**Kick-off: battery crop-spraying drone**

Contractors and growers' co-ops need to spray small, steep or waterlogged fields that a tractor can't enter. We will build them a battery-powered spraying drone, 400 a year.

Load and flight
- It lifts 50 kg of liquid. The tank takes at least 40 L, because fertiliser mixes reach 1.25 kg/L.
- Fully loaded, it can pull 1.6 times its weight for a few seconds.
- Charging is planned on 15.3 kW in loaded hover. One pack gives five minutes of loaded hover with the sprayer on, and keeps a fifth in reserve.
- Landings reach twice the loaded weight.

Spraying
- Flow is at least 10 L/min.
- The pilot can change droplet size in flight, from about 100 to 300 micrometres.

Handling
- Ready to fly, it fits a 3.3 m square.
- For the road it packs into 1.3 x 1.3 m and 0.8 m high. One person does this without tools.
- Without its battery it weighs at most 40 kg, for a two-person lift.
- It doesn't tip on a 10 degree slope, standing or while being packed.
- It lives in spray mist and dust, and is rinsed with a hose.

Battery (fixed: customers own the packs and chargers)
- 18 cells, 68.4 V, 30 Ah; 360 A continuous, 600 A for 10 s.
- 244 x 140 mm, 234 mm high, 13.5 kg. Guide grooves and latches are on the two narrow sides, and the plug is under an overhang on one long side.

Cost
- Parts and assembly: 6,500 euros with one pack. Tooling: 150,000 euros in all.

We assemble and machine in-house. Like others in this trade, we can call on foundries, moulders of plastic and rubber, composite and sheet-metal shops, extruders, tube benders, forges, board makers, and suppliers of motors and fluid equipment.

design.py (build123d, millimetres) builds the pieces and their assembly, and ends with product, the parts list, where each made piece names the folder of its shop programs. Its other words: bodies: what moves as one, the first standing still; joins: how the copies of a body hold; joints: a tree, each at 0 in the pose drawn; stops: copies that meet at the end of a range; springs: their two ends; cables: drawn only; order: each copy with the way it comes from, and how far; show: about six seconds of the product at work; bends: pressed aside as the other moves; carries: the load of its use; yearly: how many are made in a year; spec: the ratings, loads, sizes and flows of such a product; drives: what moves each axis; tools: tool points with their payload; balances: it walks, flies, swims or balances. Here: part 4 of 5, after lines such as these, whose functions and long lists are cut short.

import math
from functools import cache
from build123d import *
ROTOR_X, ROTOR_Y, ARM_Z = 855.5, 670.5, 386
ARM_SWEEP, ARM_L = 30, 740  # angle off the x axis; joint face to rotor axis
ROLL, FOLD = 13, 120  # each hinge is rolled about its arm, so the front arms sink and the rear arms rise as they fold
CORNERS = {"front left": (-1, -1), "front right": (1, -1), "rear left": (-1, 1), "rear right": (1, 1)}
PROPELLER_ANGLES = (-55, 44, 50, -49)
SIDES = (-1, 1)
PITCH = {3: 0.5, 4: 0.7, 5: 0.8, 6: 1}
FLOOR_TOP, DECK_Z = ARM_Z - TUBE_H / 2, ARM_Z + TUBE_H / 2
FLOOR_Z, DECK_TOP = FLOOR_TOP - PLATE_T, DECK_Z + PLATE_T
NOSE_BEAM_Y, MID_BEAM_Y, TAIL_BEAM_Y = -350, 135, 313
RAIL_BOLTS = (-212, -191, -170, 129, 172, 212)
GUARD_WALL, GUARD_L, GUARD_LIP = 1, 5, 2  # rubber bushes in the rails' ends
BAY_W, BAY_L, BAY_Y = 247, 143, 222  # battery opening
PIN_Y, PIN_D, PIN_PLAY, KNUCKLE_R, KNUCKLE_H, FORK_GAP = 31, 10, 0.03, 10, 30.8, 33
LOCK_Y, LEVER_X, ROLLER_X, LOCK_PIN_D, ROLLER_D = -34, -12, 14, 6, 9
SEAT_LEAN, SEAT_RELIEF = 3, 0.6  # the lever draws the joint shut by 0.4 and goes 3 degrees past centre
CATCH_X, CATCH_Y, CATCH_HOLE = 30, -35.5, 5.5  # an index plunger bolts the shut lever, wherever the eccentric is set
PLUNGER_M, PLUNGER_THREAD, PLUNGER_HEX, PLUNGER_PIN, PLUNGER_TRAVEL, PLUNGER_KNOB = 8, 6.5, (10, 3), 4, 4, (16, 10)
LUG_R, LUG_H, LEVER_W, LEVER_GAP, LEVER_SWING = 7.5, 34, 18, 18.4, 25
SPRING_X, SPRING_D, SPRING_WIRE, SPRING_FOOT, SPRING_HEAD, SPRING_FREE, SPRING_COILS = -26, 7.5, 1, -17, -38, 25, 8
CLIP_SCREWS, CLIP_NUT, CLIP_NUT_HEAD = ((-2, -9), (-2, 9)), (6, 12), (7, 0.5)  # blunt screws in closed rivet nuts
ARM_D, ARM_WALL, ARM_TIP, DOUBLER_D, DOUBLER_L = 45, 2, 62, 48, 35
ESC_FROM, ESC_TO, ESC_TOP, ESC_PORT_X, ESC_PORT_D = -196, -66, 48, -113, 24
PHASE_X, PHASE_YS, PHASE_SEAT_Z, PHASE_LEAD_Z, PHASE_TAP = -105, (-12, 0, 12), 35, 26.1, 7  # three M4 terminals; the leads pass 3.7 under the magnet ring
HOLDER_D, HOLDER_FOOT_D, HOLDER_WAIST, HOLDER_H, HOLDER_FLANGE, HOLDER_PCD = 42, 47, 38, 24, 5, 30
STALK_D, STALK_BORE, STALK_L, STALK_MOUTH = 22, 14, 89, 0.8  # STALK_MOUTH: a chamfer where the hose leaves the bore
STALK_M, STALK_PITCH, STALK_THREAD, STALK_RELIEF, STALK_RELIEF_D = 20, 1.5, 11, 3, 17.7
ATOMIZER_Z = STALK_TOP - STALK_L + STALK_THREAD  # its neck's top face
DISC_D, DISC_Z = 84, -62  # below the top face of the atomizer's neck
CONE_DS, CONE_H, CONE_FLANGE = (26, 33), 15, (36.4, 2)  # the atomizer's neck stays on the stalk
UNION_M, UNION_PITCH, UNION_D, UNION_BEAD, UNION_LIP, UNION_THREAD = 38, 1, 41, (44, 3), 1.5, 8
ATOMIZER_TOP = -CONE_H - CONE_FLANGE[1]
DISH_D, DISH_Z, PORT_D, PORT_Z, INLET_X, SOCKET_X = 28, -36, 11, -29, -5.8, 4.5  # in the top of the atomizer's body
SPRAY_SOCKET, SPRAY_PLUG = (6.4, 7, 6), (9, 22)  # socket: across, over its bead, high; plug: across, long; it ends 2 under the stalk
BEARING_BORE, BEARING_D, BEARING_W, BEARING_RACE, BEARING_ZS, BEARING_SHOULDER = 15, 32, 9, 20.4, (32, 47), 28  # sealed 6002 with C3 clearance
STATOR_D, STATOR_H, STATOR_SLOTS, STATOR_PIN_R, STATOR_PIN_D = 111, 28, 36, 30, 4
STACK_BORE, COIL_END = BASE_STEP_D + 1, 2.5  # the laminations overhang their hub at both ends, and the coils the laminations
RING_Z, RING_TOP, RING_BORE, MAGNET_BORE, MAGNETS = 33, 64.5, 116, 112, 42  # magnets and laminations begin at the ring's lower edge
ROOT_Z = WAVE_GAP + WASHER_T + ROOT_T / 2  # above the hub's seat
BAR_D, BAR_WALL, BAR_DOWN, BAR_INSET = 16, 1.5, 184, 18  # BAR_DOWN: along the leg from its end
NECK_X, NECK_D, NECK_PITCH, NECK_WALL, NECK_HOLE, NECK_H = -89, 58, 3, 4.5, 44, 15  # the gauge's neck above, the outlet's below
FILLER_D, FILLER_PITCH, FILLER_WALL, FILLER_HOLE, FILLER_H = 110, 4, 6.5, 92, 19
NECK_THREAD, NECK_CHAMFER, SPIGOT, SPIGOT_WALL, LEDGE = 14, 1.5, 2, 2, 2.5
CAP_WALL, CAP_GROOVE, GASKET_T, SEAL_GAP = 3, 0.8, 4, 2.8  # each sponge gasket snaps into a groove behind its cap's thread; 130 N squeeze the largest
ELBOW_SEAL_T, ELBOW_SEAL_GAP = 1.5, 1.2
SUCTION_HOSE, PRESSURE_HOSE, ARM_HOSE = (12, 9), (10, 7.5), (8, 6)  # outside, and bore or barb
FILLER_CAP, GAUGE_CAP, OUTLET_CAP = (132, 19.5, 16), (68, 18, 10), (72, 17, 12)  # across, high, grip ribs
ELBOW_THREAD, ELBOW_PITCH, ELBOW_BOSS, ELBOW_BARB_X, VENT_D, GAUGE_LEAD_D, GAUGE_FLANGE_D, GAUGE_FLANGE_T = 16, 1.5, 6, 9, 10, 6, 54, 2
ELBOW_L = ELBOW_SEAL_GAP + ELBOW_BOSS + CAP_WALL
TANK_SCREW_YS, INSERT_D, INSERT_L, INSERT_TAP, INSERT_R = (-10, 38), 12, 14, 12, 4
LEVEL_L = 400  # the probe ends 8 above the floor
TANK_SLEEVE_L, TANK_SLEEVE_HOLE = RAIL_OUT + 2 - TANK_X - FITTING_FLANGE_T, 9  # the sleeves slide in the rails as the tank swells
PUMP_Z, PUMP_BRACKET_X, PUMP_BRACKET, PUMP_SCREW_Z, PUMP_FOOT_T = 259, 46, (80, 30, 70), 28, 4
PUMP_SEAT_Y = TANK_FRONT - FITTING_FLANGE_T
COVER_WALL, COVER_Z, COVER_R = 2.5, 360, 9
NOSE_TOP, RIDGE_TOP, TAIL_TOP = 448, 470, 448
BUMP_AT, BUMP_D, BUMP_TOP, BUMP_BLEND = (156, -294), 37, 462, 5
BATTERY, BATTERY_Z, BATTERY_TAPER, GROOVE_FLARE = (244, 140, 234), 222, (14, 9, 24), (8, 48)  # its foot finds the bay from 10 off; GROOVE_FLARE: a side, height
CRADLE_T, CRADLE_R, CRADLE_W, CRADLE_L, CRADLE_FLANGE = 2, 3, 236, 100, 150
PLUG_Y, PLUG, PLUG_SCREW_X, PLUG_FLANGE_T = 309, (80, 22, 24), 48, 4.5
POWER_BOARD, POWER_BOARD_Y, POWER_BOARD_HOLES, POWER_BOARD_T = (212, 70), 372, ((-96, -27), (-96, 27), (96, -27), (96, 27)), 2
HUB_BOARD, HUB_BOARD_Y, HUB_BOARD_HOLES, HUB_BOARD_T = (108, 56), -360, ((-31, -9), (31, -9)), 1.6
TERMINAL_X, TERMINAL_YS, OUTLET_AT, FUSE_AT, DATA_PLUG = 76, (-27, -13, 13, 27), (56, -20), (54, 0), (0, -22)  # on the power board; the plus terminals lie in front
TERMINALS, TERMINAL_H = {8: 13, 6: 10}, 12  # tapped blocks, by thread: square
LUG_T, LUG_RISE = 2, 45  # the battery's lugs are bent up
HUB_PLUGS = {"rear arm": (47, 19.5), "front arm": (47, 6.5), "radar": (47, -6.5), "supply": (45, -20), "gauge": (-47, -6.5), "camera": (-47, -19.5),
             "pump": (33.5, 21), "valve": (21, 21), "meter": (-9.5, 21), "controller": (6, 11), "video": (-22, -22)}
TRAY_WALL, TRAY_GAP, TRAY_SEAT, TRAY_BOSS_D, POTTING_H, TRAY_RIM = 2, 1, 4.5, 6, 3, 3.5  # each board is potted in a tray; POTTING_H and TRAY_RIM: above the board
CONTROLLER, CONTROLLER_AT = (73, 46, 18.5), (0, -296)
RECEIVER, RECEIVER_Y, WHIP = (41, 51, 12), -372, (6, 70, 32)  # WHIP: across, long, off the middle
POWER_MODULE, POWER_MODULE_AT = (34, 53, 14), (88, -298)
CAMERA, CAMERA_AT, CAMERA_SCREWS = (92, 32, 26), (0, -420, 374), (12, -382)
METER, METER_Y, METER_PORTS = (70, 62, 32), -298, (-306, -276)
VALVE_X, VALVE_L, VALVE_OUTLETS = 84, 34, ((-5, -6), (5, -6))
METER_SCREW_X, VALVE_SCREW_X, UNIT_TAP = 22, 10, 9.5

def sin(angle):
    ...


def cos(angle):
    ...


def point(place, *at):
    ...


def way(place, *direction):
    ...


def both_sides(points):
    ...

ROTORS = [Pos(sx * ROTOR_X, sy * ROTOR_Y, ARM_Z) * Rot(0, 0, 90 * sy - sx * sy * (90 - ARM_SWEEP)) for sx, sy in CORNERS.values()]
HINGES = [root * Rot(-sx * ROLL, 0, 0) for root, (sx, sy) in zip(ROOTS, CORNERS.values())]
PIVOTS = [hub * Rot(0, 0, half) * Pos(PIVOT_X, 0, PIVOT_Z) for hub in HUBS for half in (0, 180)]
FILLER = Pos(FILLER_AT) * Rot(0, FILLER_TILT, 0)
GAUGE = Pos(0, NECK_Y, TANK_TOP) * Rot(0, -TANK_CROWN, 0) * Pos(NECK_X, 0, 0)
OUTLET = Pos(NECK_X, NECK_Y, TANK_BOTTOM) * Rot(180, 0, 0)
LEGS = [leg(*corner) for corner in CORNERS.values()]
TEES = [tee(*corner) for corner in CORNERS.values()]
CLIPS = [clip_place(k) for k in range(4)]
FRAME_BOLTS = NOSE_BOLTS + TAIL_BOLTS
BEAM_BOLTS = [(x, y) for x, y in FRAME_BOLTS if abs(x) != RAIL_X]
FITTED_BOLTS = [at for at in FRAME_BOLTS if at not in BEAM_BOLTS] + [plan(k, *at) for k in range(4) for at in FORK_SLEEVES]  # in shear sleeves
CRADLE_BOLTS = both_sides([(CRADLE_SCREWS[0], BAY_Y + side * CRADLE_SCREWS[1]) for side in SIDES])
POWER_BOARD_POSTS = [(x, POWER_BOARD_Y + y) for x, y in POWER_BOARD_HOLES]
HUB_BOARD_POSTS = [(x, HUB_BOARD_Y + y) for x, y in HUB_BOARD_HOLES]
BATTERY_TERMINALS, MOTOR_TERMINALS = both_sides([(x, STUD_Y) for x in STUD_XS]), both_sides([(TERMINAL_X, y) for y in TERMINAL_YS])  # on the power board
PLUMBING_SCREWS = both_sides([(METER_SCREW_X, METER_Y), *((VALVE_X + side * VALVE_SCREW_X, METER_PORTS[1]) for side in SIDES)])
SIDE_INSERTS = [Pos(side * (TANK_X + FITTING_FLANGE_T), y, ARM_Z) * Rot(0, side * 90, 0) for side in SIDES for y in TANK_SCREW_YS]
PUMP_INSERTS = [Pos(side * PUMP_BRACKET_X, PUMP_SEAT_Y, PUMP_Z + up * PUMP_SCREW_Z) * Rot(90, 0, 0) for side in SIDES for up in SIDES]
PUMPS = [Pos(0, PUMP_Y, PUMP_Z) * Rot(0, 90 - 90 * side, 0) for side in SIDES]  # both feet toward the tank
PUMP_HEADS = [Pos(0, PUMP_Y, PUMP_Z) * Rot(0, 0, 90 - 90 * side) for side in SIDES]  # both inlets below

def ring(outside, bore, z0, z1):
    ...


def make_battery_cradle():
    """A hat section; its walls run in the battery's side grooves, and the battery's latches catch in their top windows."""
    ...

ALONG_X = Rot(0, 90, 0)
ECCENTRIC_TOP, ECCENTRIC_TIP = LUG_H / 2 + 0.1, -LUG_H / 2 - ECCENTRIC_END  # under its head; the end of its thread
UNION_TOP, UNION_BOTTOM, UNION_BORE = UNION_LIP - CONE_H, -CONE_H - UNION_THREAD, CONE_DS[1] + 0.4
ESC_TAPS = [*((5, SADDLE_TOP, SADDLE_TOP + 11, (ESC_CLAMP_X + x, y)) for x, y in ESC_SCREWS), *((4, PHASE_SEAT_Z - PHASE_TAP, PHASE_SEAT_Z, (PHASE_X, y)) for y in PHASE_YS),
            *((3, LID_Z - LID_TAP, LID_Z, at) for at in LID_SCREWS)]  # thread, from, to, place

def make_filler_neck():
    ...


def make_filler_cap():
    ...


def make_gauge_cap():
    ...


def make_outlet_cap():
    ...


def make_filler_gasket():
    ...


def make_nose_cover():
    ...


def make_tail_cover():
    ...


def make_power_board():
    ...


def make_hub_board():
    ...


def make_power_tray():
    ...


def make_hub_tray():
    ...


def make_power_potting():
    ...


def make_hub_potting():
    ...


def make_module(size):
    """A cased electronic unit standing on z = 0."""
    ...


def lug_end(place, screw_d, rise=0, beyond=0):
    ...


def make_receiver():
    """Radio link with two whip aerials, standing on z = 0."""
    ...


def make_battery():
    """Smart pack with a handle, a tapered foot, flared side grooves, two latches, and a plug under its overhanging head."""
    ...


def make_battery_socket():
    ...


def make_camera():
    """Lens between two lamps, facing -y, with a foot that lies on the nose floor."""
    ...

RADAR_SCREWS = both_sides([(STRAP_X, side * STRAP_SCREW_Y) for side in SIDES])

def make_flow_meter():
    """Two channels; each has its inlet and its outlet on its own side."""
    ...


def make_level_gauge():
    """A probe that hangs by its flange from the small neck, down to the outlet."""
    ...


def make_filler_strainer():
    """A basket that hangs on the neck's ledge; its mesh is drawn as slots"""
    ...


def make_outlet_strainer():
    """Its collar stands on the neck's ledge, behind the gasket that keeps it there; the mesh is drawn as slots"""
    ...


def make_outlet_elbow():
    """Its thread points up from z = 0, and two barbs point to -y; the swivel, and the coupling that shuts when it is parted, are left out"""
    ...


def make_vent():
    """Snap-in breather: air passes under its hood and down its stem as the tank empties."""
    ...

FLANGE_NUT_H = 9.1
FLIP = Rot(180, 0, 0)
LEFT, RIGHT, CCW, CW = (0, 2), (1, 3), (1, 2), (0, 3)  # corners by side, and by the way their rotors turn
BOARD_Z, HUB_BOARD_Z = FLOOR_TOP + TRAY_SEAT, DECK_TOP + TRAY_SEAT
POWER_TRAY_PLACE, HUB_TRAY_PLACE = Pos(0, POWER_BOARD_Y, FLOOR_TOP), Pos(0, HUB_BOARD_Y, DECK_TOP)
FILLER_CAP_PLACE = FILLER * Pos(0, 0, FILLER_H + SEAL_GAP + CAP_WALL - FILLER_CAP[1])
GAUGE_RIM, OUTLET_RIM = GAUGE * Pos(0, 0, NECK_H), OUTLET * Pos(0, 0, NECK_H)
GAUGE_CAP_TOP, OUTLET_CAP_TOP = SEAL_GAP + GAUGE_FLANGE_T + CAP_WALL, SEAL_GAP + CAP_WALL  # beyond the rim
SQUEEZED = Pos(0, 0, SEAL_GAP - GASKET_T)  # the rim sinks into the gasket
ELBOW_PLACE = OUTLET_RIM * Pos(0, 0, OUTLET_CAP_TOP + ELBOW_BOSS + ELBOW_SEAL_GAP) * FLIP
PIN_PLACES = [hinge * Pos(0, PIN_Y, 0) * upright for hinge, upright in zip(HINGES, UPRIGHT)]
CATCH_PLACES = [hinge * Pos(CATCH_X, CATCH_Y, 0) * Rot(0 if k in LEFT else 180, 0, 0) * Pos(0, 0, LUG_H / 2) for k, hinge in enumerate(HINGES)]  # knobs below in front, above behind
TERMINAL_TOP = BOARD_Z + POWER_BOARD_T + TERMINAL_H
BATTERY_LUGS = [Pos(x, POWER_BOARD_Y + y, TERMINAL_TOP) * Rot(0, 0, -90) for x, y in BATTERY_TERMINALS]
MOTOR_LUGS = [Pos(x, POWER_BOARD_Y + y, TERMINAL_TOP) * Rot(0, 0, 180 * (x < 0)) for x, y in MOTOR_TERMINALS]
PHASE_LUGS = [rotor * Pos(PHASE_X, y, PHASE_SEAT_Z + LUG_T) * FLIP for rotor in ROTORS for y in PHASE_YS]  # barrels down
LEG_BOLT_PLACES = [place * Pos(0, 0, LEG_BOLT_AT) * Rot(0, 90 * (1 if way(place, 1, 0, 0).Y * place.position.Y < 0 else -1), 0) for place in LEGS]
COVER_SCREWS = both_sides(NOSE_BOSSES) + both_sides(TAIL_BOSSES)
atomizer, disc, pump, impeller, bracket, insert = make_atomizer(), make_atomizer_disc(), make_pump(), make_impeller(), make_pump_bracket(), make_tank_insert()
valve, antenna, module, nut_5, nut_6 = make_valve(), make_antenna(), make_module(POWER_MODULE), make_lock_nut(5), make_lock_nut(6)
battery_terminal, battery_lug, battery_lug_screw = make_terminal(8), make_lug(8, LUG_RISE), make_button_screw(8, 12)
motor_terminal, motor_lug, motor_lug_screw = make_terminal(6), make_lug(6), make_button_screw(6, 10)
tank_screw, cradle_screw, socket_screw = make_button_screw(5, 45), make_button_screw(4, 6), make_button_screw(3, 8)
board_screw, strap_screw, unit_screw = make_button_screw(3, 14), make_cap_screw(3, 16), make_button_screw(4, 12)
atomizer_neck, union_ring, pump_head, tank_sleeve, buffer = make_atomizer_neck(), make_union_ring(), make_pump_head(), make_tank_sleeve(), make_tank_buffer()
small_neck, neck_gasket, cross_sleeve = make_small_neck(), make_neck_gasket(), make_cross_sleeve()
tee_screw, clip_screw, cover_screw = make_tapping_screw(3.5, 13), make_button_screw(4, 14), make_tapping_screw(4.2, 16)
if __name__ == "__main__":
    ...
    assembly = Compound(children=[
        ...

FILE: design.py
        *[place * tank_sleeve for place in SIDE_INSERTS],  # Tank sleeve
        *[place * Pos(0, 0, TANK_SLEEVE_L) * tank_screw for place in SIDE_INSERTS],  # Tank screw
        FILLER * make_filler_neck(),  # Filler neck-1
        FILLER * Pos(0, 0, LEDGE) * make_filler_strainer(),  # Filler strainer-1
        FILLER * Pos(0, 0, FILLER_H) * SQUEEZED * make_filler_gasket(),  # Filler gasket-1
        FILLER_CAP_PLACE * make_filler_cap(),  # Filler cap-1
        FILLER_CAP_PLACE * Pos(0, 0, FILLER_CAP[1]) * make_vent(),  # Vent valve-1
        *[place * small_neck for place in (GAUGE, OUTLET)],  # Small neck
        *[place * SQUEEZED * neck_gasket for place in (GAUGE_RIM, OUTLET_RIM)],  # Neck gasket
        GAUGE_RIM * Pos(0, 0, SEAL_GAP) * make_level_gauge(),  # Level gauge-1
        GAUGE_RIM * Pos(0, 0, GAUGE_CAP_TOP - GAUGE_CAP[1]) * make_gauge_cap(),  # Gauge cap-1
        OUTLET * make_outlet_strainer(),  # Outlet strainer-1
        OUTLET_RIM * Pos(0, 0, OUTLET_CAP_TOP - OUTLET_CAP[1]) * make_outlet_cap(),  # Outlet cap-1
        ELBOW_PLACE * Pos(0, 0, (ELBOW_SEAL_GAP - ELBOW_SEAL_T) / 2) * ring(ELBOW_THREAD + 5, ELBOW_THREAD, 0, ELBOW_SEAL_T),  # Elbow seal-1
        ELBOW_PLACE * make_outlet_elbow(),  # Outlet elbow-1
        *[Pos(side * PUMP_BRACKET_X, PUMP_SEAT_Y - PUMP_BRACKET[1] / 2, PUMP_Z) * bracket for side in SIDES],  # Pump bracket
        *[place * pump for place in PUMPS],  # Pump
        *[place * pump_head for place in PUMP_HEADS],  # Pump head
        *[place * ALONG_X * impeller for place in PUMPS],  # Impeller
        *[place * Pos(0, 0, PUMP_BRACKET[1] + PUMP_FOOT_T) * tank_screw for place in PUMP_INSERTS],  # Pump screw
        Pos(0, METER_Y, FLOOR_TOP) * make_flow_meter(),  # Flow meter-1
        *[Pos(side * VALVE_X, METER_PORTS[1], FLOOR_TOP) * Rot(0, 0, 90 - 90 * side) * valve for side in SIDES],  # Valve
        *[Pos(x, y, FLOOR_Z) * FLIP * unit_screw for x, y in PLUMBING_SCREWS],  # Plumbing screw
        Pos(0, BAY_Y, BATTERY_Z) * make_battery_cradle(),  # Battery cradle-1
        *[Pos(x, y, DECK_TOP + CRADLE_T) * cradle_screw for x, y in CRADLE_BOLTS],  # Cradle screw
        Pos(0, BAY_Y, BATTERY_Z) * make_battery(),  # Battery-1
        Pos(0, PLUG_Y, DECK_TOP) * make_battery_socket(),  # Battery socket-1
        *[Pos(side * PLUG_SCREW_X, PLUG_Y, DECK_TOP + PLUG_FLANGE_T) * socket_screw for side in SIDES],  # Socket screw
        Pos(0, POWER_BOARD_Y, BOARD_Z) * make_power_board(),  # Power board-1
        *[place * Pos(0, 0, -TERMINAL_H) * battery_terminal for place in BATTERY_LUGS],  # Battery terminal
        *[place * battery_lug for place in BATTERY_LUGS],  # Battery lug
        *[place * Pos(0, 0, LUG_T) * battery_lug_screw for place in BATTERY_LUGS],  # Battery lug screw
        *[place * Pos(0, 0, -TERMINAL_H) * motor_terminal for place in MOTOR_LUGS],  # Motor terminal
        *[place * motor_lug for place in MOTOR_LUGS],  # Motor lug
        *[place * Pos(0, 0, LUG_T) * motor_lug_screw for place in MOTOR_LUGS],  # Motor lug screw
        Pos(0, HUB_BOARD_Y, HUB_BOARD_Z) * make_hub_board(),  # Hub board-1
        POWER_TRAY_PLACE * make_power_tray(),  # Power tray-1
        HUB_TRAY_PLACE * make_hub_tray(),  # Hub tray-1
        POWER_TRAY_PLACE * make_power_potting(),  # Power potting-1
        HUB_TRAY_PLACE * make_hub_potting(),  # Hub potting-1

        *[Pos(x, y, z + TRAY_RIM) * board_screw for z, posts in ((BOARD_Z + POWER_BOARD_T, POWER_BOARD_POSTS), (HUB_BOARD_Z + HUB_BOARD_T, HUB_BOARD_POSTS)) for x, y in posts],  # Board screw
        Pos(*CONTROLLER_AT, DECK_TOP) * make_module(CONTROLLER),  # Flight controller-1
        Pos(0, RECEIVER_Y, RIDGE_TOP - COVER_WALL) * Rot(0, 180, 0) * make_receiver(),  # Receiver-1
        *[Pos(x, y, DECK_TOP) * module for x, y in both_sides([POWER_MODULE_AT])],  # Power module
        *[Pos(x, y, BUMP_TOP - COVER_WALL) * antenna for x, y in both_sides([BUMP_AT])],  # Antenna
        Pos(CAMERA_AT) * make_camera(),  # Camera-1
        *[Pos(x, y, FLOOR_Z) * FLIP * unit_screw for x, y in both_sides([CAMERA_SCREWS])],  # Camera screw
        make_nose_cover(),  # Nose cover-1
        make_tail_cover(),  # Tail cover-1
        *[Pos(x, y, DECK_Z) * FLIP * cover_screw for x, y in COVER_SCREWS],  # Cover screw
    ])


# ================================================================ product
BLACK, NYLON, ORANGE, WHITE, RUBBER = "#232427 anodised aluminium", "#1d1e20 plastic", "#e8720f plastic", "#e4e4ea plastic", "black rubber"
AL, AL_HARD, STAINLESS = "aluminium 6061-T6", "aluminium 7075-T6", "stainless steel 420"
NAMES = list(CORNERS)


def xyz(vector):
    return [round(v, 4) for v in vector]


def made(name, material, finish, *threads, **more):
    return name, {"folder": name.lower().replace(" ", "_"), "material": material, "finish": finish, **({"threads": list(threads)} if threads else {}), **more}


def bought(name, what, material, finish, grams, *threads, **more):
    return name, {"bought": what, "material": material, "finish": finish, "grams": grams, **({"threads": list(threads)} if threads else {}), **more}


def standard(name, size, finish="blackened steel"):
    return name, {"bought": size, "finish": finish}


def thread(d, pitch, z0, z1, at=(0, 0), male=False):
    return {"male": male, "d": d, "pitch": pitch, "from": [*at, z0], "to": [*at, z1]}


def copies(name, count, first=1):
    return [f"{name}-{n}" for n in range(first, first + count)]


def of(k, name, count=1):
    """The copies of a piece that belong to corner k."""
    return copies(name, count, k * count + 1)


def one(k, name):
    return f"{name}-{k + 1}"


def handed(k, name):
    return f"{('Left', 'Right')[k % 2]} {name}-{k // 2 + 1}"


def blades(k):
    return copies("CCW blade" if k in CCW else "CW blade", 2, k // 2 * 2 + 1)


def leg_socket_name(k):
    return f"Leg socket {'B' if k in CCW else 'A'}-{k // 2 + 1}"


ATOMIZER = "centrifugal atomizer, brushless motor 18S 300 W, 16000 rpm, 5 L/min, IP55, with driver, anti-drip valve, push-in port for 8 mm hose and IP67 socket"
PUMP = "self-priming flexible-impeller pump, brushless motor 18S 30 W, 3000 rpm, 6 L/min, IP67, with driver and bypass valve"
MOTOR = f"frameless outrunner motor {STATOR_D} x {STATOR_H}, 60 rpm/V, 18S, 3900 W"
ARM_TUBE = "carbon fibre tube 45 x 41, cut and drilled"
BLADE = "folding propeller blade 48 inch, root 42 x 12, balanced in pairs, "
PLUNGER = "short index plunger M8x1, pin 4, travel 4, spring 3 to 10 N, no rest position"
FITTING = "closed spin-weld tank fitting, flange 26, with a moulded-in stainless M5 insert"
POTTING = "two-part polyurethane potting resin, soft and clear, poured"
pieces = dict([
    *(made(name, AL, BLACK) for name in ("Tail floor", "Tail deck", "Left rail", "Right rail", "End beam", "Middle beam", "Landing loop", "Crossbar",
                                         "Leg socket A", "Leg socket B", "Radar strap", "Motor saddle", "Motor cap", "Controller saddle", "Controller cap", "Motor base", "Pump bracket")),
    *(made(name, AL_HARD, BLACK) for name in ("Nose floor", "Nose deck", "Left fork", "Right fork", "Lock lever", "Bell", "Hub", "Hub plate")),
    *(made(name, AL, "aluminium") for name in ("Cross sleeve", "Tank sleeve", "Bearing spacer")),
    *(made(name, STAINLESS, "stainless steel") for name in ("Hinge pin", "Lock pin", "Lock roller", "Motor shaft")),
    *(made(name, "PA6-GF30", NYLON) for name in ("Tee cover", "Tee body", "End cap", "Arm clip")),
    *(made(name, "rubber EPDM", RUBBER) for name in ("Tank pad", "Clip bead", "Foot sleeve")),
    *(made(name, "foam", RUBBER) for name in ("Filler gasket", "Neck gasket", "Tank buffer")),  # closed-cell EPDM sponge
    *(made(name, "PC-ABS V0", NYLON) for name in ("Power tray", "Hub tray", "Terminal lid")),
    *(made(name, "ASA", ORANGE) for name in ("Nose cover", "Tail cover")),
    *(made(name, AL_HARD, "aluminium") for name in ("Crush sleeve", "Shear sleeve")),
    made("Arm socket", AL_HARD, BLACK, *(thread(PLUNGER_M, 1, side * LEVER_GAP / 2, side * LUG_H / 2, (CATCH_X, CATCH_Y)) for side in SIDES)),
    made("Lock eccentric", STAINLESS, "stainless steel", thread(LOCK_PIN_D, 1, ECCENTRIC_TIP, 1 - LUG_H / 2, male=True)),
    made("Atomizer neck", AL, BLACK, thread(STALK_M, STALK_PITCH, ATOMIZER_TOP, 0)),
    made("Union ring", AL, BLACK, thread(UNION_M, UNION_PITCH, UNION_BOTTOM, -CONE_H)),
    made("Stalk holder", AL, BLACK, thread(STALK_M, STALK_PITCH, 0, HOLDER_H)),
    made("Stalk", AL, BLACK, *(thread(STALK_M, STALK_PITCH, z, z + STALK_THREAD - STALK_RELIEF, male=True) for z in (0, STALK_L - STALK_THREAD + STALK_RELIEF))),
    made("Blade sleeve", "stainless steel 303", "stainless steel"),
    made("Lock spring", "stainless steel 304", "stainless steel"),
    made("Hose bush", "acetal (POM)", NYLON),
    made("Battery cradle", "aluminium 5052-H32", "#55575a paint"),
    made("Tank", "HDPE", WHITE),
    made("Filler neck", "HDPE", WHITE, thread(FILLER_D, FILLER_PITCH, FILLER_H - NECK_THREAD, FILLER_H, male=True)),
    made("Small neck", "HDPE", WHITE, thread(NECK_D, NECK_PITCH, NECK_H - NECK_THREAD, NECK_H, male=True)),
    made("Filler cap", "PP", NYLON, thread(FILLER_D, FILLER_PITCH, 0, FILLER_CAP[1] - CAP_WALL - GASKET_T)),
    made("Gauge cap", "PP", NYLON, thread(NECK_D, NECK_PITCH, 0, GAUGE_CAP[1] - CAP_WALL - GASKET_T - GAUGE_FLANGE_T)),
    made("Outlet cap", "PP", NYLON, thread(NECK_D, NECK_PITCH, 0, OUTLET_CAP[1] - CAP_WALL - GASKET_T), thread(ELBOW_THREAD, ELBOW_PITCH, OUTLET_CAP[1] - CAP_WALL, OUTLET_CAP[1] + ELBOW_BOSS)),
    made("Power board", "FR4", "green plastic"),
    made("Hub board", "FR4", "green plastic"),
    bought("Left arm tube", ARM_TUBE, "carbon fibre", "#2c2d30 plastic", 340),
    bought("Right arm tube", ARM_TUBE, "carbon fibre", "#2c2d30 plastic", 340),
    bought("CCW blade", BLADE + "counter-clockwise", "carbon-fibre nylon PA66-CF30", "#47484a plastic", 262),
    bought("CW blade", BLADE + "clockwise", "carbon-fibre nylon PA66-CF30", "#47484a plastic", 262),
    bought("Stator", MOTOR, "electrical steel and copper", "#26272a paint", 1150),  # its windings are coated with black epoxy
    bought("Magnet ring", MOTOR, "steel and NdFeB", "#26272a paint", 305),
    bought("Speed controller", "brushless speed controller 18S, 100 A continuous, 200 A peak, input 80 A continuous and limited to 150 A, potted, with M4 phase terminals and a fused 6 A atomizer outlet",
           "aluminium", "#2a2c2e paint", 400, *(thread(d, PITCH[d], z0, z1, at) for d, z0, z1, at in ESC_TAPS)),
    bought("Battery terminal", "high-current board terminal, tapped M8, 13 x 13, 25 solder pins, 250 A", "brass C360", "tin", 13, thread(8, 1.25, 1, TERMINAL_H)),
    bought("Motor terminal", "high-current board terminal, tapped M6, 10 x 10, 16 solder pins, 160 A", "brass C360", "tin", 8, thread(6, 1, 1, TERMINAL_H)),
    bought("Battery lug", "tubular cable lug 25 mm2, M8, angled 45 degrees", "copper, tinned", "tin", 6.6),
    bought("Motor lug", "bare ring terminal 10 mm2, M6", "copper, tinned", "tin", 3.6),
    bought("Phase lug", "tubular cable lug 10 mm2, M4, narrow palm", "copper, tinned", "tin", 3.2),
    bought("Atomizer plug", "moulded snap-in plug, two 6 A poles and two signal poles, IP67, 9 x 22", "TPU", NYLON, 2),
    bought("Atomizer", ATOMIZER, "aluminium", "#2b2c2a paint", 250, thread(UNION_M, UNION_PITCH, UNION_BOTTOM - 1, ATOMIZER_TOP, male=True)),
    bought("Atomizer disc", ATOMIZER, "acetal (POM)", "#35362c plastic", 90),
    bought("Pump", PUMP, "PP-GF30", "#222426 plastic", 300),
    bought("Pump head", PUMP, "PP-GF30", "#222426 plastic", 100),
    bought("Impeller", PUMP, "PP-GF30", NYLON, 120),
    bought("Battery", "lithium-ion battery pack 18S 68.4 V 30 Ah, 12C continuous, 20C for 10 s, with protection board, thermistor, fuse, power switch and CAN data contacts",
           "PC-ABS", "#5c5e61 plastic", 13500),
    bought("Battery socket", "floating blade socket 100 V, 360 A continuous, 600 A for 10 s, anti-spark, potted, with data contacts", "PA6-GF30 V0", NYLON, 160),
    bought("Flight controller", "agricultural flight controller 12 V 5 W with a 5 V backup input, IP67, three inertial units, two barometers, RTK receiver", "aluminium", "#3a3c3a paint", 90),
    bought("Receiver", "radio link 2.4 GHz for control, telemetry and video, 12 V 4 W, IP67, with two whip aerials", "ABS", NYLON, 55),
    bought("Power module", "step-down power module 90 V to 12 V 5 A, potted, short-circuit proof", "aluminium", "#3a3c3a paint", 50),
    bought("Antenna", "helical satellite antenna 5 V", "ABS", NYLON, 20),
    bought("Camera", "first-person camera with two lamps, 12 V 6 W, IP67", "aluminium", "#2f3138 paint", 110,
           *(thread(4, 0.7, FLOOR_TOP - CAMERA_AT[2], FLOOR_TOP - CAMERA_AT[2] + 9, (x, y - CAMERA_AT[1])) for x, y in both_sides([CAMERA_SCREWS]))),
    bought("Height radar", "height radar 24 GHz, 12 V 2 W, IP67", "ASA", NYLON, 90, *(thread(3, 0.5, -BAR_D / 2 - 8, -BAR_D / 2, at) for at in RADAR_SCREWS)),
    bought("Flow meter", "two-channel electromagnetic flow meter 12 V, 0.3 to 10 L/min", "PP-GF30", NYLON, 160, *(thread(4, 0.7, 0, UNIT_TAP, (side * METER_SCREW_X, 0)) for side in SIDES)),
    bought("Valve", "solenoid valve 2/2 for liquids, 12 V 5 W, shut at rest, twin outlet", "PP-GF30", NYLON, 80, *(thread(4, 0.7, 0, UNIT_TAP, (side * VALVE_SCREW_X, 0)) for side in SIDES)),
    bought("Level gauge", f"liquid level probe 12 V, {LEVEL_L} long", "PP", NYLON, 70),
    bought("Filler strainer", "basket strainer 92, 30 mesh", "stainless steel 316", "stainless steel", 35),
    bought("Outlet strainer", "shallow cone strainer 48, 50 mesh", "stainless steel 316", "stainless steel", 12),
    bought("Outlet elbow", "twin swivel elbow on a self-closing quick coupling M16 x 1.5, hose 9 mm", "PP", NYLON, 12, thread(ELBOW_THREAD, ELBOW_PITCH, 0, ELBOW_L, male=True)),
    bought("Vent valve", "snap-in breather valve 18, for a 10 mm hole", "silicone", NYLON, 1),
    bought("Tank fitting", FITTING, "HDPE", WHITE, 3),
    bought("Tank insert", FITTING, "stainless steel 316", "stainless steel", 10, thread(5, 0.8, -INSERT_TAP, 0)),
    *(bought(name, "flanged button head screw M6 x 60, class 10.9, to ISO 7380-2", "alloy steel 42CrMo4", "blackened steel", 13.5, thread(6, 1, -60, 0, male=True)) for name in ("Frame bolt", "Corner bolt")),
    bought("Frame nut", "flanged nylon-insert lock nut M6, class 10, to DIN 6926", "steel C45", "blackened steel", 4, thread(6, 1, 0, FLANGE_NUT_H)),
    bought("Clip nut", "closed-end blind rivet nut M4, reduced head, sheet 0.5-3", "stainless steel 304", "stainless steel", 1.5, thread(4, 0.7, 1.5 - CLIP_NUT[1], CLIP_NUT_HEAD[1])),
    bought("Plunger body", PLUNGER, "stainless steel 303", "stainless steel", 4, thread(PLUNGER_M, 1, -PLUNGER_THREAD, 0, male=True)),
    bought("Plunger pin", PLUNGER, "stainless steel 420", NYLON, 3),
    bought("Rail guard", "rubber end bush for rectangular tube 40 x 30 x 2", "rubber EPDM", RUBBER, 1.5),
    bought("Power potting", POTTING, "polyurethane rubber", "clear", 90),
    bought("Hub potting", POTTING, "polyurethane rubber", "clear", 37),
    bought("Hose grommet", "push-in rubber grommet for a 30 mm hole, 30 x 24, 4 mm panel", "rubber EPDM", RUBBER, 4.5),
    bought("Lead grommet", "slit rubber grommet for a 20 mm hole, 20 x 5, 4 mm panel", "rubber EPDM", RUBBER, 3.2),
    bought("Elbow seal", "flat sealing washer 16 x 21 x 1.5", "rubber EPDM", RUBBER, 0.3),
    bought("Hinge bush", "flanged composite bush 10 x 12 x 12, flange 18", "mild steel strip with sintered bronze and PTFE lining", "tin-plated steel", 4.2),
    bought("Blade bush", "wrapped composite bush 15 x 17 x 12", "bronze strip with PTFE lining", "bronze", 4.8),
    bought("Blade washer", "ptfe washer 15.2 x 32 x 0.5", "PTFE", "white plastic", 0.7),
    bought("Wave washer", "wave spring washer 15 x 22 x 0.25, for 15 mm shaft, 35 N", "stainless spring steel 301", "stainless steel", 0.39, flexible=True),
    bought("Preload washer", "wave spring washer for a 32 mm bearing seat, 31.6 x 26.4 x 0.4, 50 N", "spring steel", "bright steel", 0.744, flexible=True),
    *(bought(name, "large washer ISO7093 M6, 6.4 x 18 x 1.6", "stainless steel 304", "stainless steel", 2.8) for name in ("Shaft washer", "Pivot washer")),
    *(standard(name, size, "stainless steel") for name, size in (("Bearing inner ring", "BEARING 6002"), ("Bearing outer ring", "BEARING 6002"), ("Stator pin", "ISO2338 4x10"))),
    # Machine screws are class 10.9 with black zinc flake; those without a lock nut have a locking patch, which the joins name only on arms, rotors and corners
    # The screws on the lugs have captive spring washers, which are left out
    *(standard(*entry) for entry in (
        ("Battery lug screw", "ISO7380 M8x12"), ("Motor lug screw", "ISO7380 M6x10"), ("Phase screw", "ISO7380 M4x8"), ("Lid screw", "ISO7380 M3x8"), ("Leg bolt", "ISO7380 M5x40"),
        ("Leg nut", "ISO7040 M5"), ("Tube screw", "ISO7380 M5x5"), ("Hinge clip", "DIN6799 8"), ("Lock clip", "DIN6799 5"), ("Mount screw", "ISO4762 M5x35"),
        ("Motor screw", "ISO4762 M5x16"), ("Controller screw", "ISO4762 M5x55"), ("Holder screw", "ISO4762 M4x30"), ("Shaft screw", "ISO7380 M6x12"),
        ("Hub screw", "ISO7380 M5x35"), ("Blade screw", "ISO7380 M6x12"), ("Tank screw", "ISO7380 M5x45"), ("Pump screw", "ISO7380 M5x45"), ("Cradle screw", "ISO7380 M4x6"),
        ("Socket screw", "ISO7380 M3x8"), ("Camera screw", "ISO7380 M4x12"), ("Board screw", "ISO7380 M3x14"), ("Strap screw", "ISO4762 M3x16"), ("Plumbing screw", "ISO7380 M4x12"),
        ("Tee screw", "TAPPING 3.5x13"), ("Clip screw", "ISO7380 M4x14"), ("Cover screw", "TAPPING 4.2x16"), ("Eccentric nut", "ISO7040 M6"))),
])

# ---------------------------------------------------------------- bodies, joints and joins
GROMMETS = copies("Hose grommet", 2) + copies("Lead grommet", 2)
RAILS = ("Left rail-1", "Right rail-1")
BEAMS = {NOSE_BEAM_Y: "End beam-1", MID_BEAM_Y: "Middle beam-1", TAIL_BEAM_Y: "End beam-2"}
SLEEVES = {**{f"Crush sleeve-{n + 1}": BEAMS[y] for n, (x, y) in enumerate(BEAM_BOLTS)},
           **{f"Shear sleeve-{n + 1}": RAILS[x > 0] if (x, y) in FRAME_BOLTS else handed((x > 0) + 2 * (y > 0), "fork") for n, (x, y) in enumerate(FITTED_BOLTS)}}  # what each is pressed into
TERMINAL_NAMES = copies("Battery terminal", len(BATTERY_TERMINALS)) + copies("Motor terminal", len(MOTOR_TERMINALS))
bodies, joints, stops, springs, bends, drives = {"frame": ["Nose floor-1"]}, [], [], [], [], []
joins = [*([name, rail_name, "glue"] for n, rail_name in enumerate(RAILS) for name in of(n, "Tank pad") + of(n, "Tank buffer", 2)),
         *([name, seat, "press"] for name, seat in SLEEVES.items()),
         *([name, "Power board-1", "solder"] for name in TERMINAL_NAMES),
         *([f"{name} potting-1", f"{name} {piece}-1", "glue"] for name in ("Power", "Hub") for piece in ("tray", "board")),
         *([name, "Tank-1", "weld"] for name in ("Filler neck-1", *copies("Small neck", 2), *copies("Tank fitting", 8))),  # spin-welded, as the rotational mould carries no inserts
         ["Filler strainer-1", "Filler neck-1", "rests"],
         ["Vent valve-1", "Filler cap-1", "snap"],
         ["Battery-1", "Battery cradle-1", "snap"],
         *([name, "Nose floor-1", "snap"] for name in GROMMETS),
         *([name, "Crossbar-1", "clamp"] for name in copies("Radar strap", 2)),
         *([name, "Nose deck-1", "glue"] for name in ("Flight controller-1", *copies("Power module", 2))),  # damping foam tape, which is left out
         *([name, "Nose cover-1", "glue"] for name in ("Receiver-1", *copies("Antenna", 2)))]
BLADES_OUT = (14, 14, 24, 24)  # folded blades lean this far off the arm, to pass the tank
UP, DOWN, FRONT = [0, 0, 1], [0, 0, -1], [0, -1, 0]


def stowed(k):
    """Joint values that lay both blades back along the arm and draw its catch."""
    heading = math.degrees(math.atan2(*reversed(xyz(way(ROTORS[k], 1, 0, 0))[:2])))
    across = heading + 90 + BLADES_OUT[k] * (1 if k in CCW else -1) - PROPELLER_ANGLES[k]
    turn = (across + 90) % 180 - 90
    first = 90 if cos(across - turn) > 0 else -90
    return {f"{NAMES[k]} rotor": round(turn), f"{NAMES[k]} blade 1": first, f"{NAMES[k]} blade 2": -first, f"{NAMES[k]} catch": PLUNGER_TRAVEL}


def unlocked(k):
    return {**stowed(k), f"{NAMES[k]} lock": LEVER_SWING}


for k, name in enumerate(NAMES):
    hinge, tube, arm, rotor = HINGES[k], handed(k, "arm tube"), f"{name} arm", f"{name} rotor"
    bodies[arm] = [tube, *(copy for piece in ("Hinge bush", "Bearing outer ring", "Tube screw", "Lid screw") for copy in of(k, piece, 2)), *of(k, "Phase lug", 3), *of(k, "Phase screw", 3),
                   *(copy for piece in ("Mount screw", "Motor screw", "Controller screw", "Holder screw") for copy in of(k, piece, 4)),
                   *(one(k, piece) for piece in ("Arm socket", "Lock roller", "Lock eccentric", "Eccentric nut", "Plunger body", "Terminal lid", "Atomizer plug", "End cap", "Motor saddle",
                                                 "Motor cap", "Controller saddle", "Controller cap", "Speed controller", "Hose bush", "Stalk holder", "Stalk", "Atomizer neck",
                                                 "Union ring", "Atomizer", "Motor base", "Preload washer", "Stator", "Stator pin"))]
    bodies[rotor] = [*(one(k, piece) for piece in ("Bell", "Magnet ring", "Motor shaft", "Bearing spacer", "Shaft washer", "Shaft screw", "Hub", "Hub plate")),
                     *(copy for piece in ("Bearing inner ring", "Blade sleeve", "Wave washer", "Pivot washer", "Blade screw") for copy in of(k, piece, 2)),
                     *of(k, "Hub screw", 4), *of(k, "Blade washer", 4)]
    bodies[f"{name} lever"], bodies[f"{name} knob"], bodies[f"{name} disc"] = of(k, "Lock lever"), of(k, "Plunger pin"), of(k, "Atomizer disc")
    first = {**unlocked(k - 2), f"{NAMES[k - 2]} fold": FOLD} if k > 1 else {}  # the front arm folds first
    joints += [
        {"name": f"{name} lock", "type": "hinge", "on": "frame", "moves": f"{name} lever", "at": xyz(point(hinge, LEVER_X, LOCK_Y, 0)), "axis": xyz(way(hinge, 0, 0, -1)), "range": [0, LEVER_SWING],
         "after": {f"{name} catch": PLUNGER_TRAVEL}, "holds_by": [one(k, "Plunger pin"), one(k, "Lock lever")]},
        {"name": f"{name} fold", "type": "hinge", "on": "frame", "moves": arm, "at": xyz(point(hinge, 0, PIN_Y, 0)), "axis": xyz(way(hinge, 0, 0, 1)), "range": [0, FOLD],
         "after": {**first, **unlocked(k)}, "holds_by": [one(k, "Lock lever"), one(k, "Lock roller")]},
        {"name": f"{name} catch", "type": "slide", "on": arm, "moves": f"{name} knob", "at": xyz(CATCH_PLACES[k].position), "axis": xyz(way(CATCH_PLACES[k], 0, 0, 1)), "range": [0, PLUNGER_TRAVEL],
         "holds_by": [one(k, "Plunger body"), one(k, "Plunger pin")]},
        {"name": rotor, "type": "hinge", "on": arm, "moves": rotor, "at": xyz(point(ROTORS[k], 0, 0, BEARING_ZS[1])), "axis": UP},
        {"name": f"{name} atomizer", "type": "hinge", "on": arm, "moves": f"{name} disc", "at": xyz(point(ROTORS[k], 0, 0, ATOMIZER_Z + DISC_Z)), "axis": UP}]
    for n, blade in enumerate(blades(k)):
        bodies[f"{name} blade {n + 1}"] = [blade, of(k, "Blade bush", 2)[n]]
        joins.append([of(k, "Blade bush", 2)[n], blade, "press"])
        joints.append({"name": f"{name} blade {n + 1}", "type": "hinge", "on": rotor, "moves": f"{name} blade {n + 1}", "at": xyz(point(PIVOTS[2 * k + n], 0, 0, ROOT_Z)),
                       "axis": UP, "range": [-90, 90], "holds_by": [of(k, "Blade washer", 4)[2 * n + 1], blade]})
    stops += [{"joint": f"{name} fold", "at": 0, "between": [one(k, "Arm socket"), handed(k, "fork")]},
              {"joint": f"{name} fold", "at": FOLD, "between": [tube, one(k, "Arm clip")]},
              {"joint": f"{name} lock", "at": 0, "between": [one(k, "Lock lever"), one(k, "Lock roller")]},
              {"joint": f"{name} lock", "at": LEVER_SWING, "between": [one(k, "Lock lever"), handed(k, "fork")]}]
    springs.append({"copy": one(k, "Lock spring"), "from": ["frame", xyz(point(hinge, SPRING_X, SPRING_FOOT, 0))], "to": [f"{name} lever", xyz(point(hinge, SPRING_X, SPRING_HEAD, 0))]})
    bends.append([one(k, "Clip bead"), tube])
    drives += [{"joint": rotor, "by": [one(k, "Stator"), one(k, "Magnet ring")], "rated": 15, "peak": 30, "speed": 24600},
               {"joint": f"{name} atomizer", "by": [one(k, "Atomizer"), one(k, "Atomizer disc")], "rated": 0.17, "peak": 0.25, "speed": 96000}]
    loop_name = f"Landing loop-{k % 2 + 1}"
    joins += [[one(k, "Foot sleeve"), loop_name, "press"], [tube, one(k, "Arm socket"), "glue"], [one(k, "End cap"), tube, "glue"], [one(k, "Clip bead"), one(k, "Arm clip"), "glue"],
              [one(k, "Stator"), one(k, "Motor base"), "glue"], [one(k, "Stator pin"), one(k, "Motor base"), "press"],
              [one(k, "Magnet ring"), one(k, "Bell"), "press"], [one(k, "Motor shaft"), one(k, "Bell"), "press"], [of(k, "Bearing outer ring", 2)[0], one(k, "Motor base"), "press"],
              [one(k, "Atomizer plug"), one(k, "Atomizer"), "snap"], [one(k, "Rail guard"), RAILS[k % 2], "glue"], *([copy, RAILS[k % 2], "crimp"] for copy in of(k, "Clip nut", 2)),
              *([one(k, half), tubing, "clamp"] for half in ("Tee cover", "Tee body") for tubing in (loop_name, f"Crossbar-{k // 2 + 1}")),
              *([one(k, half), tube, "clamp"] for half in ("Motor saddle", "Motor cap", "Controller saddle", "Controller cap")),
              *([copy, one(k, seat), "press"] for piece, seat in (("Hinge bush", "Arm socket"), ("Blade sleeve", "Hub"), ("Bearing inner ring", "Motor shaft")) for copy in of(k, piece, 2))]
    joins += [[copy, seat, "glue"] for piece, count, seat in (  # thread locker, which a key undoes
        ("Plunger body", 1, one(k, "Arm socket")), ("Tube screw", 2, one(k, "Arm socket")), ("Hub screw", 4, one(k, "Bell")), ("Shaft screw", 1, one(k, "Motor shaft")), ("Motor screw", 4, one(k, "Motor base")),
        ("Mount screw", 4, one(k, "Motor saddle")), ("Controller screw", 4, one(k, "Speed controller")), ("Holder screw", 4, one(k, "Motor cap")),
        ("Stalk", 1, one(k, "Stalk holder")), ("Stalk", 1, one(k, "Atomizer neck")), ("Corner bolt", 3, leg_socket_name(k))) for copy in of(k, piece, count)]
    joins += [[*pair, "glue"] for pair in zip(of(k, "Blade screw", 2), of(k, "Blade sleeve", 2))]
for n, name in enumerate(("left", "right")):
    bodies[f"{name} impeller"] = of(n, "Impeller")
    joints.append({"name": f"{name} pump", "type": "hinge", "on": "frame", "moves": f"{name} impeller", "at": xyz(point(PUMPS[n], 50, 0, 0)), "axis": xyz(way(PUMPS[n], 1, 0, 0))})
    drives.append({"joint": f"{name} pump", "by": [one(n, "Pump"), one(n, "Impeller")], "rated": 0.09, "peak": 0.18, "speed": 18000})


# ---------------------------------------------------------------- order of assembly
def put(names, direction=None, travel=40, **more):
    return {"put": [names] if isinstance(names, str) else list(names), **({"from": xyz(direction), "travel": travel} if direction else {}), **more}


def group(name, *steps):
    return {"group": name, "steps": list(steps)}


def sleeved(tube):
    """A frame tube or fork with its sleeves pressed in; a rail also gets its end bushes and the clips' rivet nuts."""
    steps = [put(tube), put([name for name, seat in SLEEVES.items() if seat == tube], UP, 55)]
    for k, (sx, sy) in enumerate(CORNERS.values()):
        if tube == RAILS[k % 2]:
            steps += [put(one(k, "Rail guard"), [0, sy, 0], 15), put(of(k, "Clip nut", 2), [sx, 0, 0], 20)]
    return [group(tube[:-2] + tube[-1], *steps), put("@" + tube[:-2] + tube[-1], UP, 60)]


def potted(name, board):
    return group(f"{name} unit", put(f"{name} tray-1"), put(board, UP, 20), put(f"{name} potting-1", in_place="poured"))


order = [put(["Nose floor-1", "Tail floor-1"]), put(GROMMETS, UP, 15), *(step for tube in sorted(set(SLEEVES.values())) for step in sleeved(tube))]
order += [put(["Flow meter-1", *copies("Valve", 2), "Camera-1"], UP, 60), put(copies("Camera screw", 2) + copies("Plumbing screw", 6), DOWN),
          group("power board", put("Power board-1"), put(TERMINAL_NAMES, UP, 20)), potted("Power", "@power board"), put("@Power unit", UP, 60),
          put(copies("Board screw", 4), UP), put(["Nose deck-1", "Tail deck-1"], UP),
          put(copies("Frame bolt", len(FRAME_BOLTS)), UP, 70), put(copies("Frame nut", len(FRAME_BOLTS)), DOWN)]
for side in (0, 1):
    steps = [put(f"Landing loop-{side + 1}")]
    for k in (side, side + 2):
        bolt = way(LEG_BOLT_PLACES[k], 0, 0, 1)
        steps += [put(one(k, "Foot sleeve"), along=f"Landing loop-{side + 1}"), put(leg_socket_name(k), way(LEGS[k], 0, 0, -1), 50), put(one(k, "Leg bolt"), bolt, 50), put(one(k, "Leg nut"), -bolt, 15)]
    order += [group(f"skid {side + 1}", *steps), put(f"@skid {side + 1}", DOWN, 40)]
order += [put(copies("Corner bolt", 12), UP, 70)]
order += [group("radar bar", put("Crossbar-1"), put("Height radar-1", DOWN), put(copies("Radar strap", 2), UP, 25), put(copies("Strap screw", 4), UP, 25)),
          put("@radar bar", FRONT, 80), put("Crossbar-2", [0, 1, 0])]
for k in range(4):
    normal = way(TEES[k], 0, 0, 1)
    order += [put(one(k, "Tee body"), -normal, 25), put(one(k, "Tee cover"), normal, 25), put(of(k, "Tee screw", 2), normal, 20)]
for k, name in enumerate(NAMES):
    outward, pin_up, lock_side = way(HINGES[k], 1, 0, 0), way(PIN_PLACES[k], 0, 0, 1), way(HINGES[k], 0, -1, 0)
    (lower_in, upper_in), (lower_out, upper_out) = of(k, "Bearing inner ring", 2), of(k, "Bearing outer ring", 2)
    axle, knob = way(HINGES[k], 0, 0, 1), way(CATCH_PLACES[k], 0, 0, 1)
    unhook = [xyz(way(HINGES[k], sin(a), -cos(a), 0) * length) for a, length in ((SEAT_LEAN + 1, 8), (20, 8), (70, 25))]  # the lever's seat runs off the roller
    order += [
        group(f"{name} bell", put(one(k, "Bell")), put(one(k, "Motor shaft"), UP, 45), put(one(k, "Magnet ring"), DOWN, 45)),
        group(f"{name} motor", put(one(k, "Motor base")), put([lower_in, lower_out], DOWN, 20), put(one(k, "Bearing spacer"), UP, 20), put(one(k, "Preload washer"), UP, 20), put([upper_in, upper_out], UP, 20),
              put(one(k, "Stator pin"), UP, 30), put(one(k, "Stator"), UP, 30), put(f"@{name} bell", UP, 40), put(one(k, "Shaft washer"), DOWN, 15), put(one(k, "Shaft screw"), DOWN, 20),
              put(one(k, "Motor saddle"), DOWN, 20), put(of(k, "Motor screw", 4), DOWN, 40)),
        group(f"{name} neck", put(one(k, "Atomizer neck")), put(one(k, "Union ring"), UP, 30)),
        group(f"{name} atomizer", put([one(k, "Atomizer"), one(k, "Atomizer disc")]), put(one(k, "Atomizer plug"), UP, 25)),
        group(f"{name} arm", put(one(k, "Arm socket")), put(of(k, "Hinge bush", 2)[0], pin_up, 30), put(of(k, "Hinge bush", 2)[1], -pin_up, 30),
              put(one(k, "Lock roller"), lock_side, 20), put(one(k, "Lock eccentric"), axle, 50), put(one(k, "Eccentric nut"), -axle, 15),
              put(handed(k, "arm tube"), outward, 60), *(put(copy, side * axle, 15) for copy, side in zip(of(k, "Tube screw", 2), (1, -1))),
              put(one(k, "Controller saddle"), UP), put(one(k, "Speed controller"), UP), put(one(k, "Controller cap"), DOWN), put(of(k, "Controller screw", 4), DOWN, 65),
              put(f"@{name} motor", UP), put(one(k, "Motor cap"), DOWN), put(of(k, "Mount screw", 4), DOWN, 45),
              put(of(k, "Phase lug", 3), UP, 25), put(of(k, "Phase screw", 3), UP, 25), put(one(k, "Terminal lid"), UP), put(of(k, "Lid screw", 2), UP, 15),
              put(one(k, "End cap"), outward, 30), put(one(k, "Hose bush"), DOWN, 15), put(one(k, "Stalk holder"), DOWN), put(of(k, "Holder screw", 4), DOWN), put(one(k, "Stalk"), DOWN, 20),
              put(f"@{name} neck", DOWN, 20), put(f"@{name} atomizer", DOWN, 20)),
        put(f"@{name} arm", outward, 40), put(one(k, "Hinge pin"), pin_up, 65), put(one(k, "Hinge clip"), outward, 18),
        put(one(k, "Lock spring"), lock_side, 25), put(one(k, "Lock lever"), path=unhook), put(one(k, "Lock pin"), pin_up, 45), put(one(k, "Lock clip"), lock_side, 15),
        put([one(k, "Plunger body"), one(k, "Plunger pin")], knob, 20),
        group(f"{name} clip", put(one(k, "Arm clip")), put(one(k, "Clip bead"), way(CLIPS[k], 0, 0, 1), 40)),
        put(f"@{name} clip", way(CLIPS[k], 1, 0, 0), 20), put(of(k, "Clip screw", 2), way(CLIPS[k], 1, 0, 0), 18)]

order += [
    put(["Battery cradle-1", "Battery socket-1"], UP, 240), put(copies("Cradle screw", 4) + copies("Socket screw", 2), UP, 15),
    put(copies("Motor lug", 8) + copies("Battery lug", 4), UP), put(copies("Motor lug screw", 8) + copies("Battery lug screw", 4), UP),
    put(["Flight controller-1", *copies("Power module", 2), *copies("Tank pad", 2), *copies("Tank buffer", 4)], UP), potted("Hub", "Hub board-1"), put("@Hub unit", UP), put(copies("Board screw", 2, 5), UP),
    group("nose", put("Nose cover-1"), put(["Receiver-1", *copies("Antenna", 2)], DOWN, 110)), put("@nose", UP, 120), put("Tail cover-1", UP, 100), put(copies("Cover screw", 8), DOWN, 120),
    group("filler cap", put("Filler cap-1"), put("Filler gasket-1", way(FILLER, 0, 0, -1), 20), put("Vent valve-1", way(FILLER, 0, 0, 1), 20)),
    group("gauge cap", put("Gauge cap-1"), *(put(name, way(GAUGE, 0, 0, -1), LEVEL_L + 20) for name in ("Level gauge-1", "Neck gasket-1"))),
    group("outlet cap", put("Outlet cap-1"), put("Neck gasket-2", UP, 20), put("Elbow seal-1", DOWN, 20), put("Outlet elbow-1", DOWN, 20)),
    group("tank", put("Tank-1"), *(put([one(n, "Tank fitting"), one(n, "Tank insert")], way(place, 0, 0, 1), 20) for n, place in enumerate(SIDE_INSERTS + PUMP_INSERTS)),
          *(put(name, DOWN, 50) for name in ("Small neck-2", "Outlet strainer-1", "@outlet cap")),
          *(put(name, way(GAUGE, 0, 0, 1), LEVEL_L + 20) for name in ("Small neck-1", "@gauge cap")),
          *(put(name, way(FILLER, 0, 0, 1), 90) for name in ("Filler neck-1", "Filler strainer-1", "@filler cap"))),
    put("@tank", UP, 420), *(put(of(n, name, 2), [side, 0, 0], 50) for n, side in enumerate(SIDES) for name in ("Tank sleeve", "Tank screw")),
    put(copies("Pump bracket", 2), FRONT, 60), put(copies("Cross sleeve", 4), FRONT, 60),
    *(put([one(n, piece) for piece in ("Pump", "Pump head", "Impeller")], FRONT, 60) for n in (0, 1)), put(copies("Pump screw", 4), FRONT, 60)]
for k, name in enumerate(NAMES):
    washers = of(k, "Blade washer", 4)
    order += [group(f"{name} hub", put(one(k, "Hub")), put(of(k, "Blade sleeve", 2), DOWN)), put(f"@{name} hub", UP), put(of(k, "Wave washer", 2), UP), put(washers[::2], UP)]
    for n, (blade, lining) in enumerate(zip(blades(k), of(k, "Blade bush", 2))):
        order += [group(f"{name} blade {n + 1}", put(blade), put(lining, UP, 20)), put(f"@{name} blade {n + 1}", UP)]
    order += [put(washers[1::2], UP), put(one(k, "Hub plate"), UP), put(of(k, "Pivot washer", 2), UP), put(of(k, "Hub screw", 4) + of(k, "Blade screw", 2), UP)]
order.append(put("Battery-1", UP, 340))

# ---------------------------------------------------------------- cables and hoses
# Rails of the supply:
#   68.4 V, 360 A continuous and 600 A for 10 s: battery, socket, four 25 mm2 leads, four 250 A terminals, power board. Loaded hover takes 223 A at 85% efficiency, full thrust 568 A.
#     Pulling the battery isolates the machine; the radio disarms it.
#     Each speed controller (56 A in hover, 142 A for seconds, limited to 150 A): two 8 AWG leads from 160 A terminals; it drives its motor (94 A rated, 189 A peak)
#     by three 8 AWG phase leads on screw terminals under its lid, and feeds its atomizer (5 A rated) from a fused 6 A outlet,
#     by a lead of 2 x 0.5 mm2 and two signal cores down the stalk.
#   Every fuse on 68.4 V is a 5 x 20 ceramic cartridge that breaks 1500 A at 300 V DC, in a closed holder whose cap stands above the resin.
#   68.4 V, 2 A, fused on the power board, for flight alone: a lead through the left rail, which also carries the battery's CAN data, to the left power module;
#     its 12 V feed the flight controller, and through it the radio link and the antennas.
#   68.4 V, 3.15 A, fused on the power board: a lead through the right rail to the right power module and on to the hub board, where each pump (0.45 A) has a 1 A fuse.
#   12 V, 5 A: right power module to hub board, on two 3 A contacts a pole; camera, radar, flow meter, level gauge and both valves (2.2 A in all) each have a resetting fuse.
#   5 V, 2 A: hub board to the flight controller's backup input.
#   Signals: flight controller to hub board, and from there one lead to each controller, pump and sensor; the motors have a CAN bus of their own.
#     The camera's video goes by the hub board to the radio link, which also sends the state of battery, tank and flow.
#     The leads of the radio link and the antennas lie in loops of 250 to 300 under the nose cover, so that it can be laid aside and then unplugged.
# The hoses, and the leads that cross the tank, take its colour
# Each hose is pushed over its barb and has an ear clamp; leads have sealed plugs and ties, and their lugs rubber boots; most are drawn as plain ends
# Each arm's leads and hose are one loom in a braided sleeve, coiled on a mandrel, slid in from the tube's open end and parted by plugs and a coupling just inside its root; drawn bare
RED, LEAD, HOSE = "red rubber", "black rubber", "#dcdde2 plastic"
POWER_D, SIGNAL_D, HOSE_D = 6.3, 4, ARM_HOSE[0]
COIL_R, COIL_FROM, COIL_STEP, COIL_TURNS = 15, 120, 19.5, 3  # six steps a turn; it gives 80 of slack
LANE_Y, LANE_Z, RAIL_LANES, STALK_LANE = 8, 4.5, (168.3, 185), -2.8  # lanes in the hinge's bore and in the rails, and the hose's in the stalk
LOOP_ZS = (436, 441)  # the service loops under the nose cover


def cable(d, finish, corners, arm=None, own=()):
    """Runs through the corners on the frame, then through those on an arm, with bends of three diameters' radius."""
    stations = [("frame", Vector(p)) for p in corners] + [(f"{NAMES[arm]} arm", Vector(p)) for p in own]
    ways = [(b - a).normalized() for (_, a), (_, b) in zip(stations, stations[1:])]
    through = [[stations[0][0], xyz(stations[0][1]), xyz(ways[0])]]
    for (body, at), before, after in zip(stations[1:], ways, ways[1:]):
        reach = 3.02 * d * math.tan(math.radians(before.get_angle(after) / 2))
        through += [[body, xyz(at - before * reach), xyz(before)], [body, xyz(at + after * reach), xyz(after)]] if reach > 0.5 else [[body, xyz(at), xyz(before + after)]]
    return {"d": d, "finish": finish, "through": through + [[stations[-1][0], xyz(stations[-1][1]), xyz(ways[-1])]]}


def on_arm(k, x, y, z):
    """x from the rotor's axis, y toward the hinge pin's side."""
    return point(ROTORS[k], x, y * (1 if k in CCW else -1), z)


def arm_cable(k, d, finish, body, lane, entry, end):
    """From the body, through the hinge in its lane, and along the tube; it lies in a coil there, as slack for the fold."""
    y, z = lane
    start = [(p[0] * (-1, 1)[k % 2], p[1], p[2]) for p in body] + [on_arm(k, entry - ARM_L, y, z), on_arm(k, -ARM_L - 4, y, z)]
    phase = math.degrees(math.atan2(z, y))
    coil = [(COIL_FROM - ARM_L + n * COIL_STEP, COIL_R * cos(phase + 60 * n), COIL_R * sin(phase + 60 * n)) for n in range(6 * COIL_TURNS + 1)]
    return cable(d, finish, start, k, [on_arm(k, *p) for p in ((70 - ARM_L, y, z), *coil, (coil[-1][0] + 50, y, z), *end)])


def to_controller(y, z):
    return [(ESC_PORT_X - 19 - 0.7 * z, y, z), (ESC_PORT_X - 1 - 1.1 * z, 0.7 * y, ARM_D / 2 - 4)]


def mirrored(side, corners):
    return [(side * x, y, z) for x, y, z in corners]


def hub_plug(name, high=9):
    return HUB_PLUGS[name][0], HUB_BOARD_Y + HUB_PLUGS[name][1], HUB_BOARD_Z + HUB_BOARD_T + high


PLUG_Z, HUB_Z = TERMINAL_TOP - 2, hub_plug("supply")[2]
SOCKET_BACK, SOCKET_Z, RADIO_Z = PLUG_Y + PLUG[1] / 2, 421, RIDGE_TOP - COVER_WALL - RECEIVER[2]
INNER, OUTER = RAIL_LANES
OUTLET_Y, CONTROLLER_TOP = POWER_BOARD_Y + OUTLET_AT[1], DECK_TOP + CONTROLLER[2]
VALVE_OUT, VALVE_Y = VALVE_X + VALVE_L / 2 + 10, METER_PORTS[1]
HOSE_LANE = [(INNER + GUARD_WALL * (abs(y) > RAIL_BOLTS[-1]), y, 377) for y in (-241, -221, -RAIL_BOLTS[-1], RAIL_BOLTS[-1], 221)]  # between wall and sleeves, then through the bushes
cables = []
for k in range(4):
    front = k < 2
    for n, (finish, up) in enumerate(((RED, 1), (LEAD, -1))):
        lug = MOTOR_LUGS[len(TERMINAL_YS) + 2 * n + front]
        y, z, high, start = lug.position.Y, up * LANE_Z, ARM_Z + up * 13.5, [tuple(lug_end(lug, 6, beyond=beyond)) for beyond in (0, 6)]
        if front:
            body = [*start, (134, y, high), (134, 264, high), (OUTER, 238, high), (OUTER, -224, high)]
            cables.append(arm_cable(k, POWER_D, finish, body, (LANE_Y, z), -57, to_controller(LANE_Y, z)))
        else:
            body = [*start, (128.3, y, ARM_Z + z)]
            cables.append(arm_cable(k, POWER_D, finish, body, (-LANE_Y, z), -95.1, to_controller(-LANE_Y, z)))
    lane = -LANE_Y if front else LANE_Y
    down_stalk = [(-90, lane, -LANE_Z), (-45, 0, 8), (STALK_LANE, 0, 8), (STALK_LANE, 0, ATOMIZER_Z - 13.5), (INLET_X, 0, ATOMIZER_Z - 23), (INLET_X, 0, ATOMIZER_Z + PORT_Z)]
    if front:
        signal, entry = [hub_plug("front arm"), (120, -338, 419), (120, -288, 419)], -82
        hose, hose_entry = [(VALVE_OUT, VALVE_Y - 5, ARM_Z - 6), (VALVE_OUT + 12, VALVE_Y - 5, ARM_Z - 6)], -76
    else:
        signal, entry = [hub_plug("rear arm"), (113, -333, 419), (113, -284, 419), (130, -260, 393), (INNER, -236, 393), (INNER, 215, 393)], -58
        hose, hose_entry = [(VALVE_OUT, VALVE_Y + 5, ARM_Z - 6), (VALVE_OUT + 10, VALVE_Y + 5, ARM_Z - 6), *HOSE_LANE], -58
    cables += [arm_cable(k, SIGNAL_D, LEAD, signal, (lane, LANE_Z), entry, to_controller(lane, LANE_Z)),
               arm_cable(k, HOSE_D, HOSE, hose, (lane, -LANE_Z), hose_entry, down_stalk),
               cable(SIGNAL_D, LEAD, [], k, [on_arm(k, *p) for p in ((ESC_PORT_X + 9, 0, ARM_D / 2 - 4), (ESC_PORT_X + 16, 0, 15), (SOCKET_X, 0, 15), (SOCKET_X, 0, ATOMIZER_Z + DISH_Z + 1 + SPRAY_PLUG[1]))])]
    for lug, y in zip(PHASE_LUGS[3 * k:], PHASE_YS):
        under_ring = [point(ROTORS[k], x, y, z) for x, z in ((-68.5, PHASE_LEAD_Z), (-50.4, PHASE_LEAD_Z), (-44, RING_Z - COIL_END))]
        cables.append(cable(POWER_D, LEAD, [], k, [lug_end(lug, 4), lug_end(lug, 4, beyond=6.8), *under_ring]))
for lug in BATTERY_LUGS:
    end = lug_end(lug, 8, LUG_RISE)
    cables.append(cable(9.5, (LEAD, RED)[end.X > 0], [(end.X, SOCKET_BACK, SOCKET_Z), lug_end(lug, 8, LUG_RISE, (SOCKET_Z - end.Z) / sin(LUG_RISE)), end]))
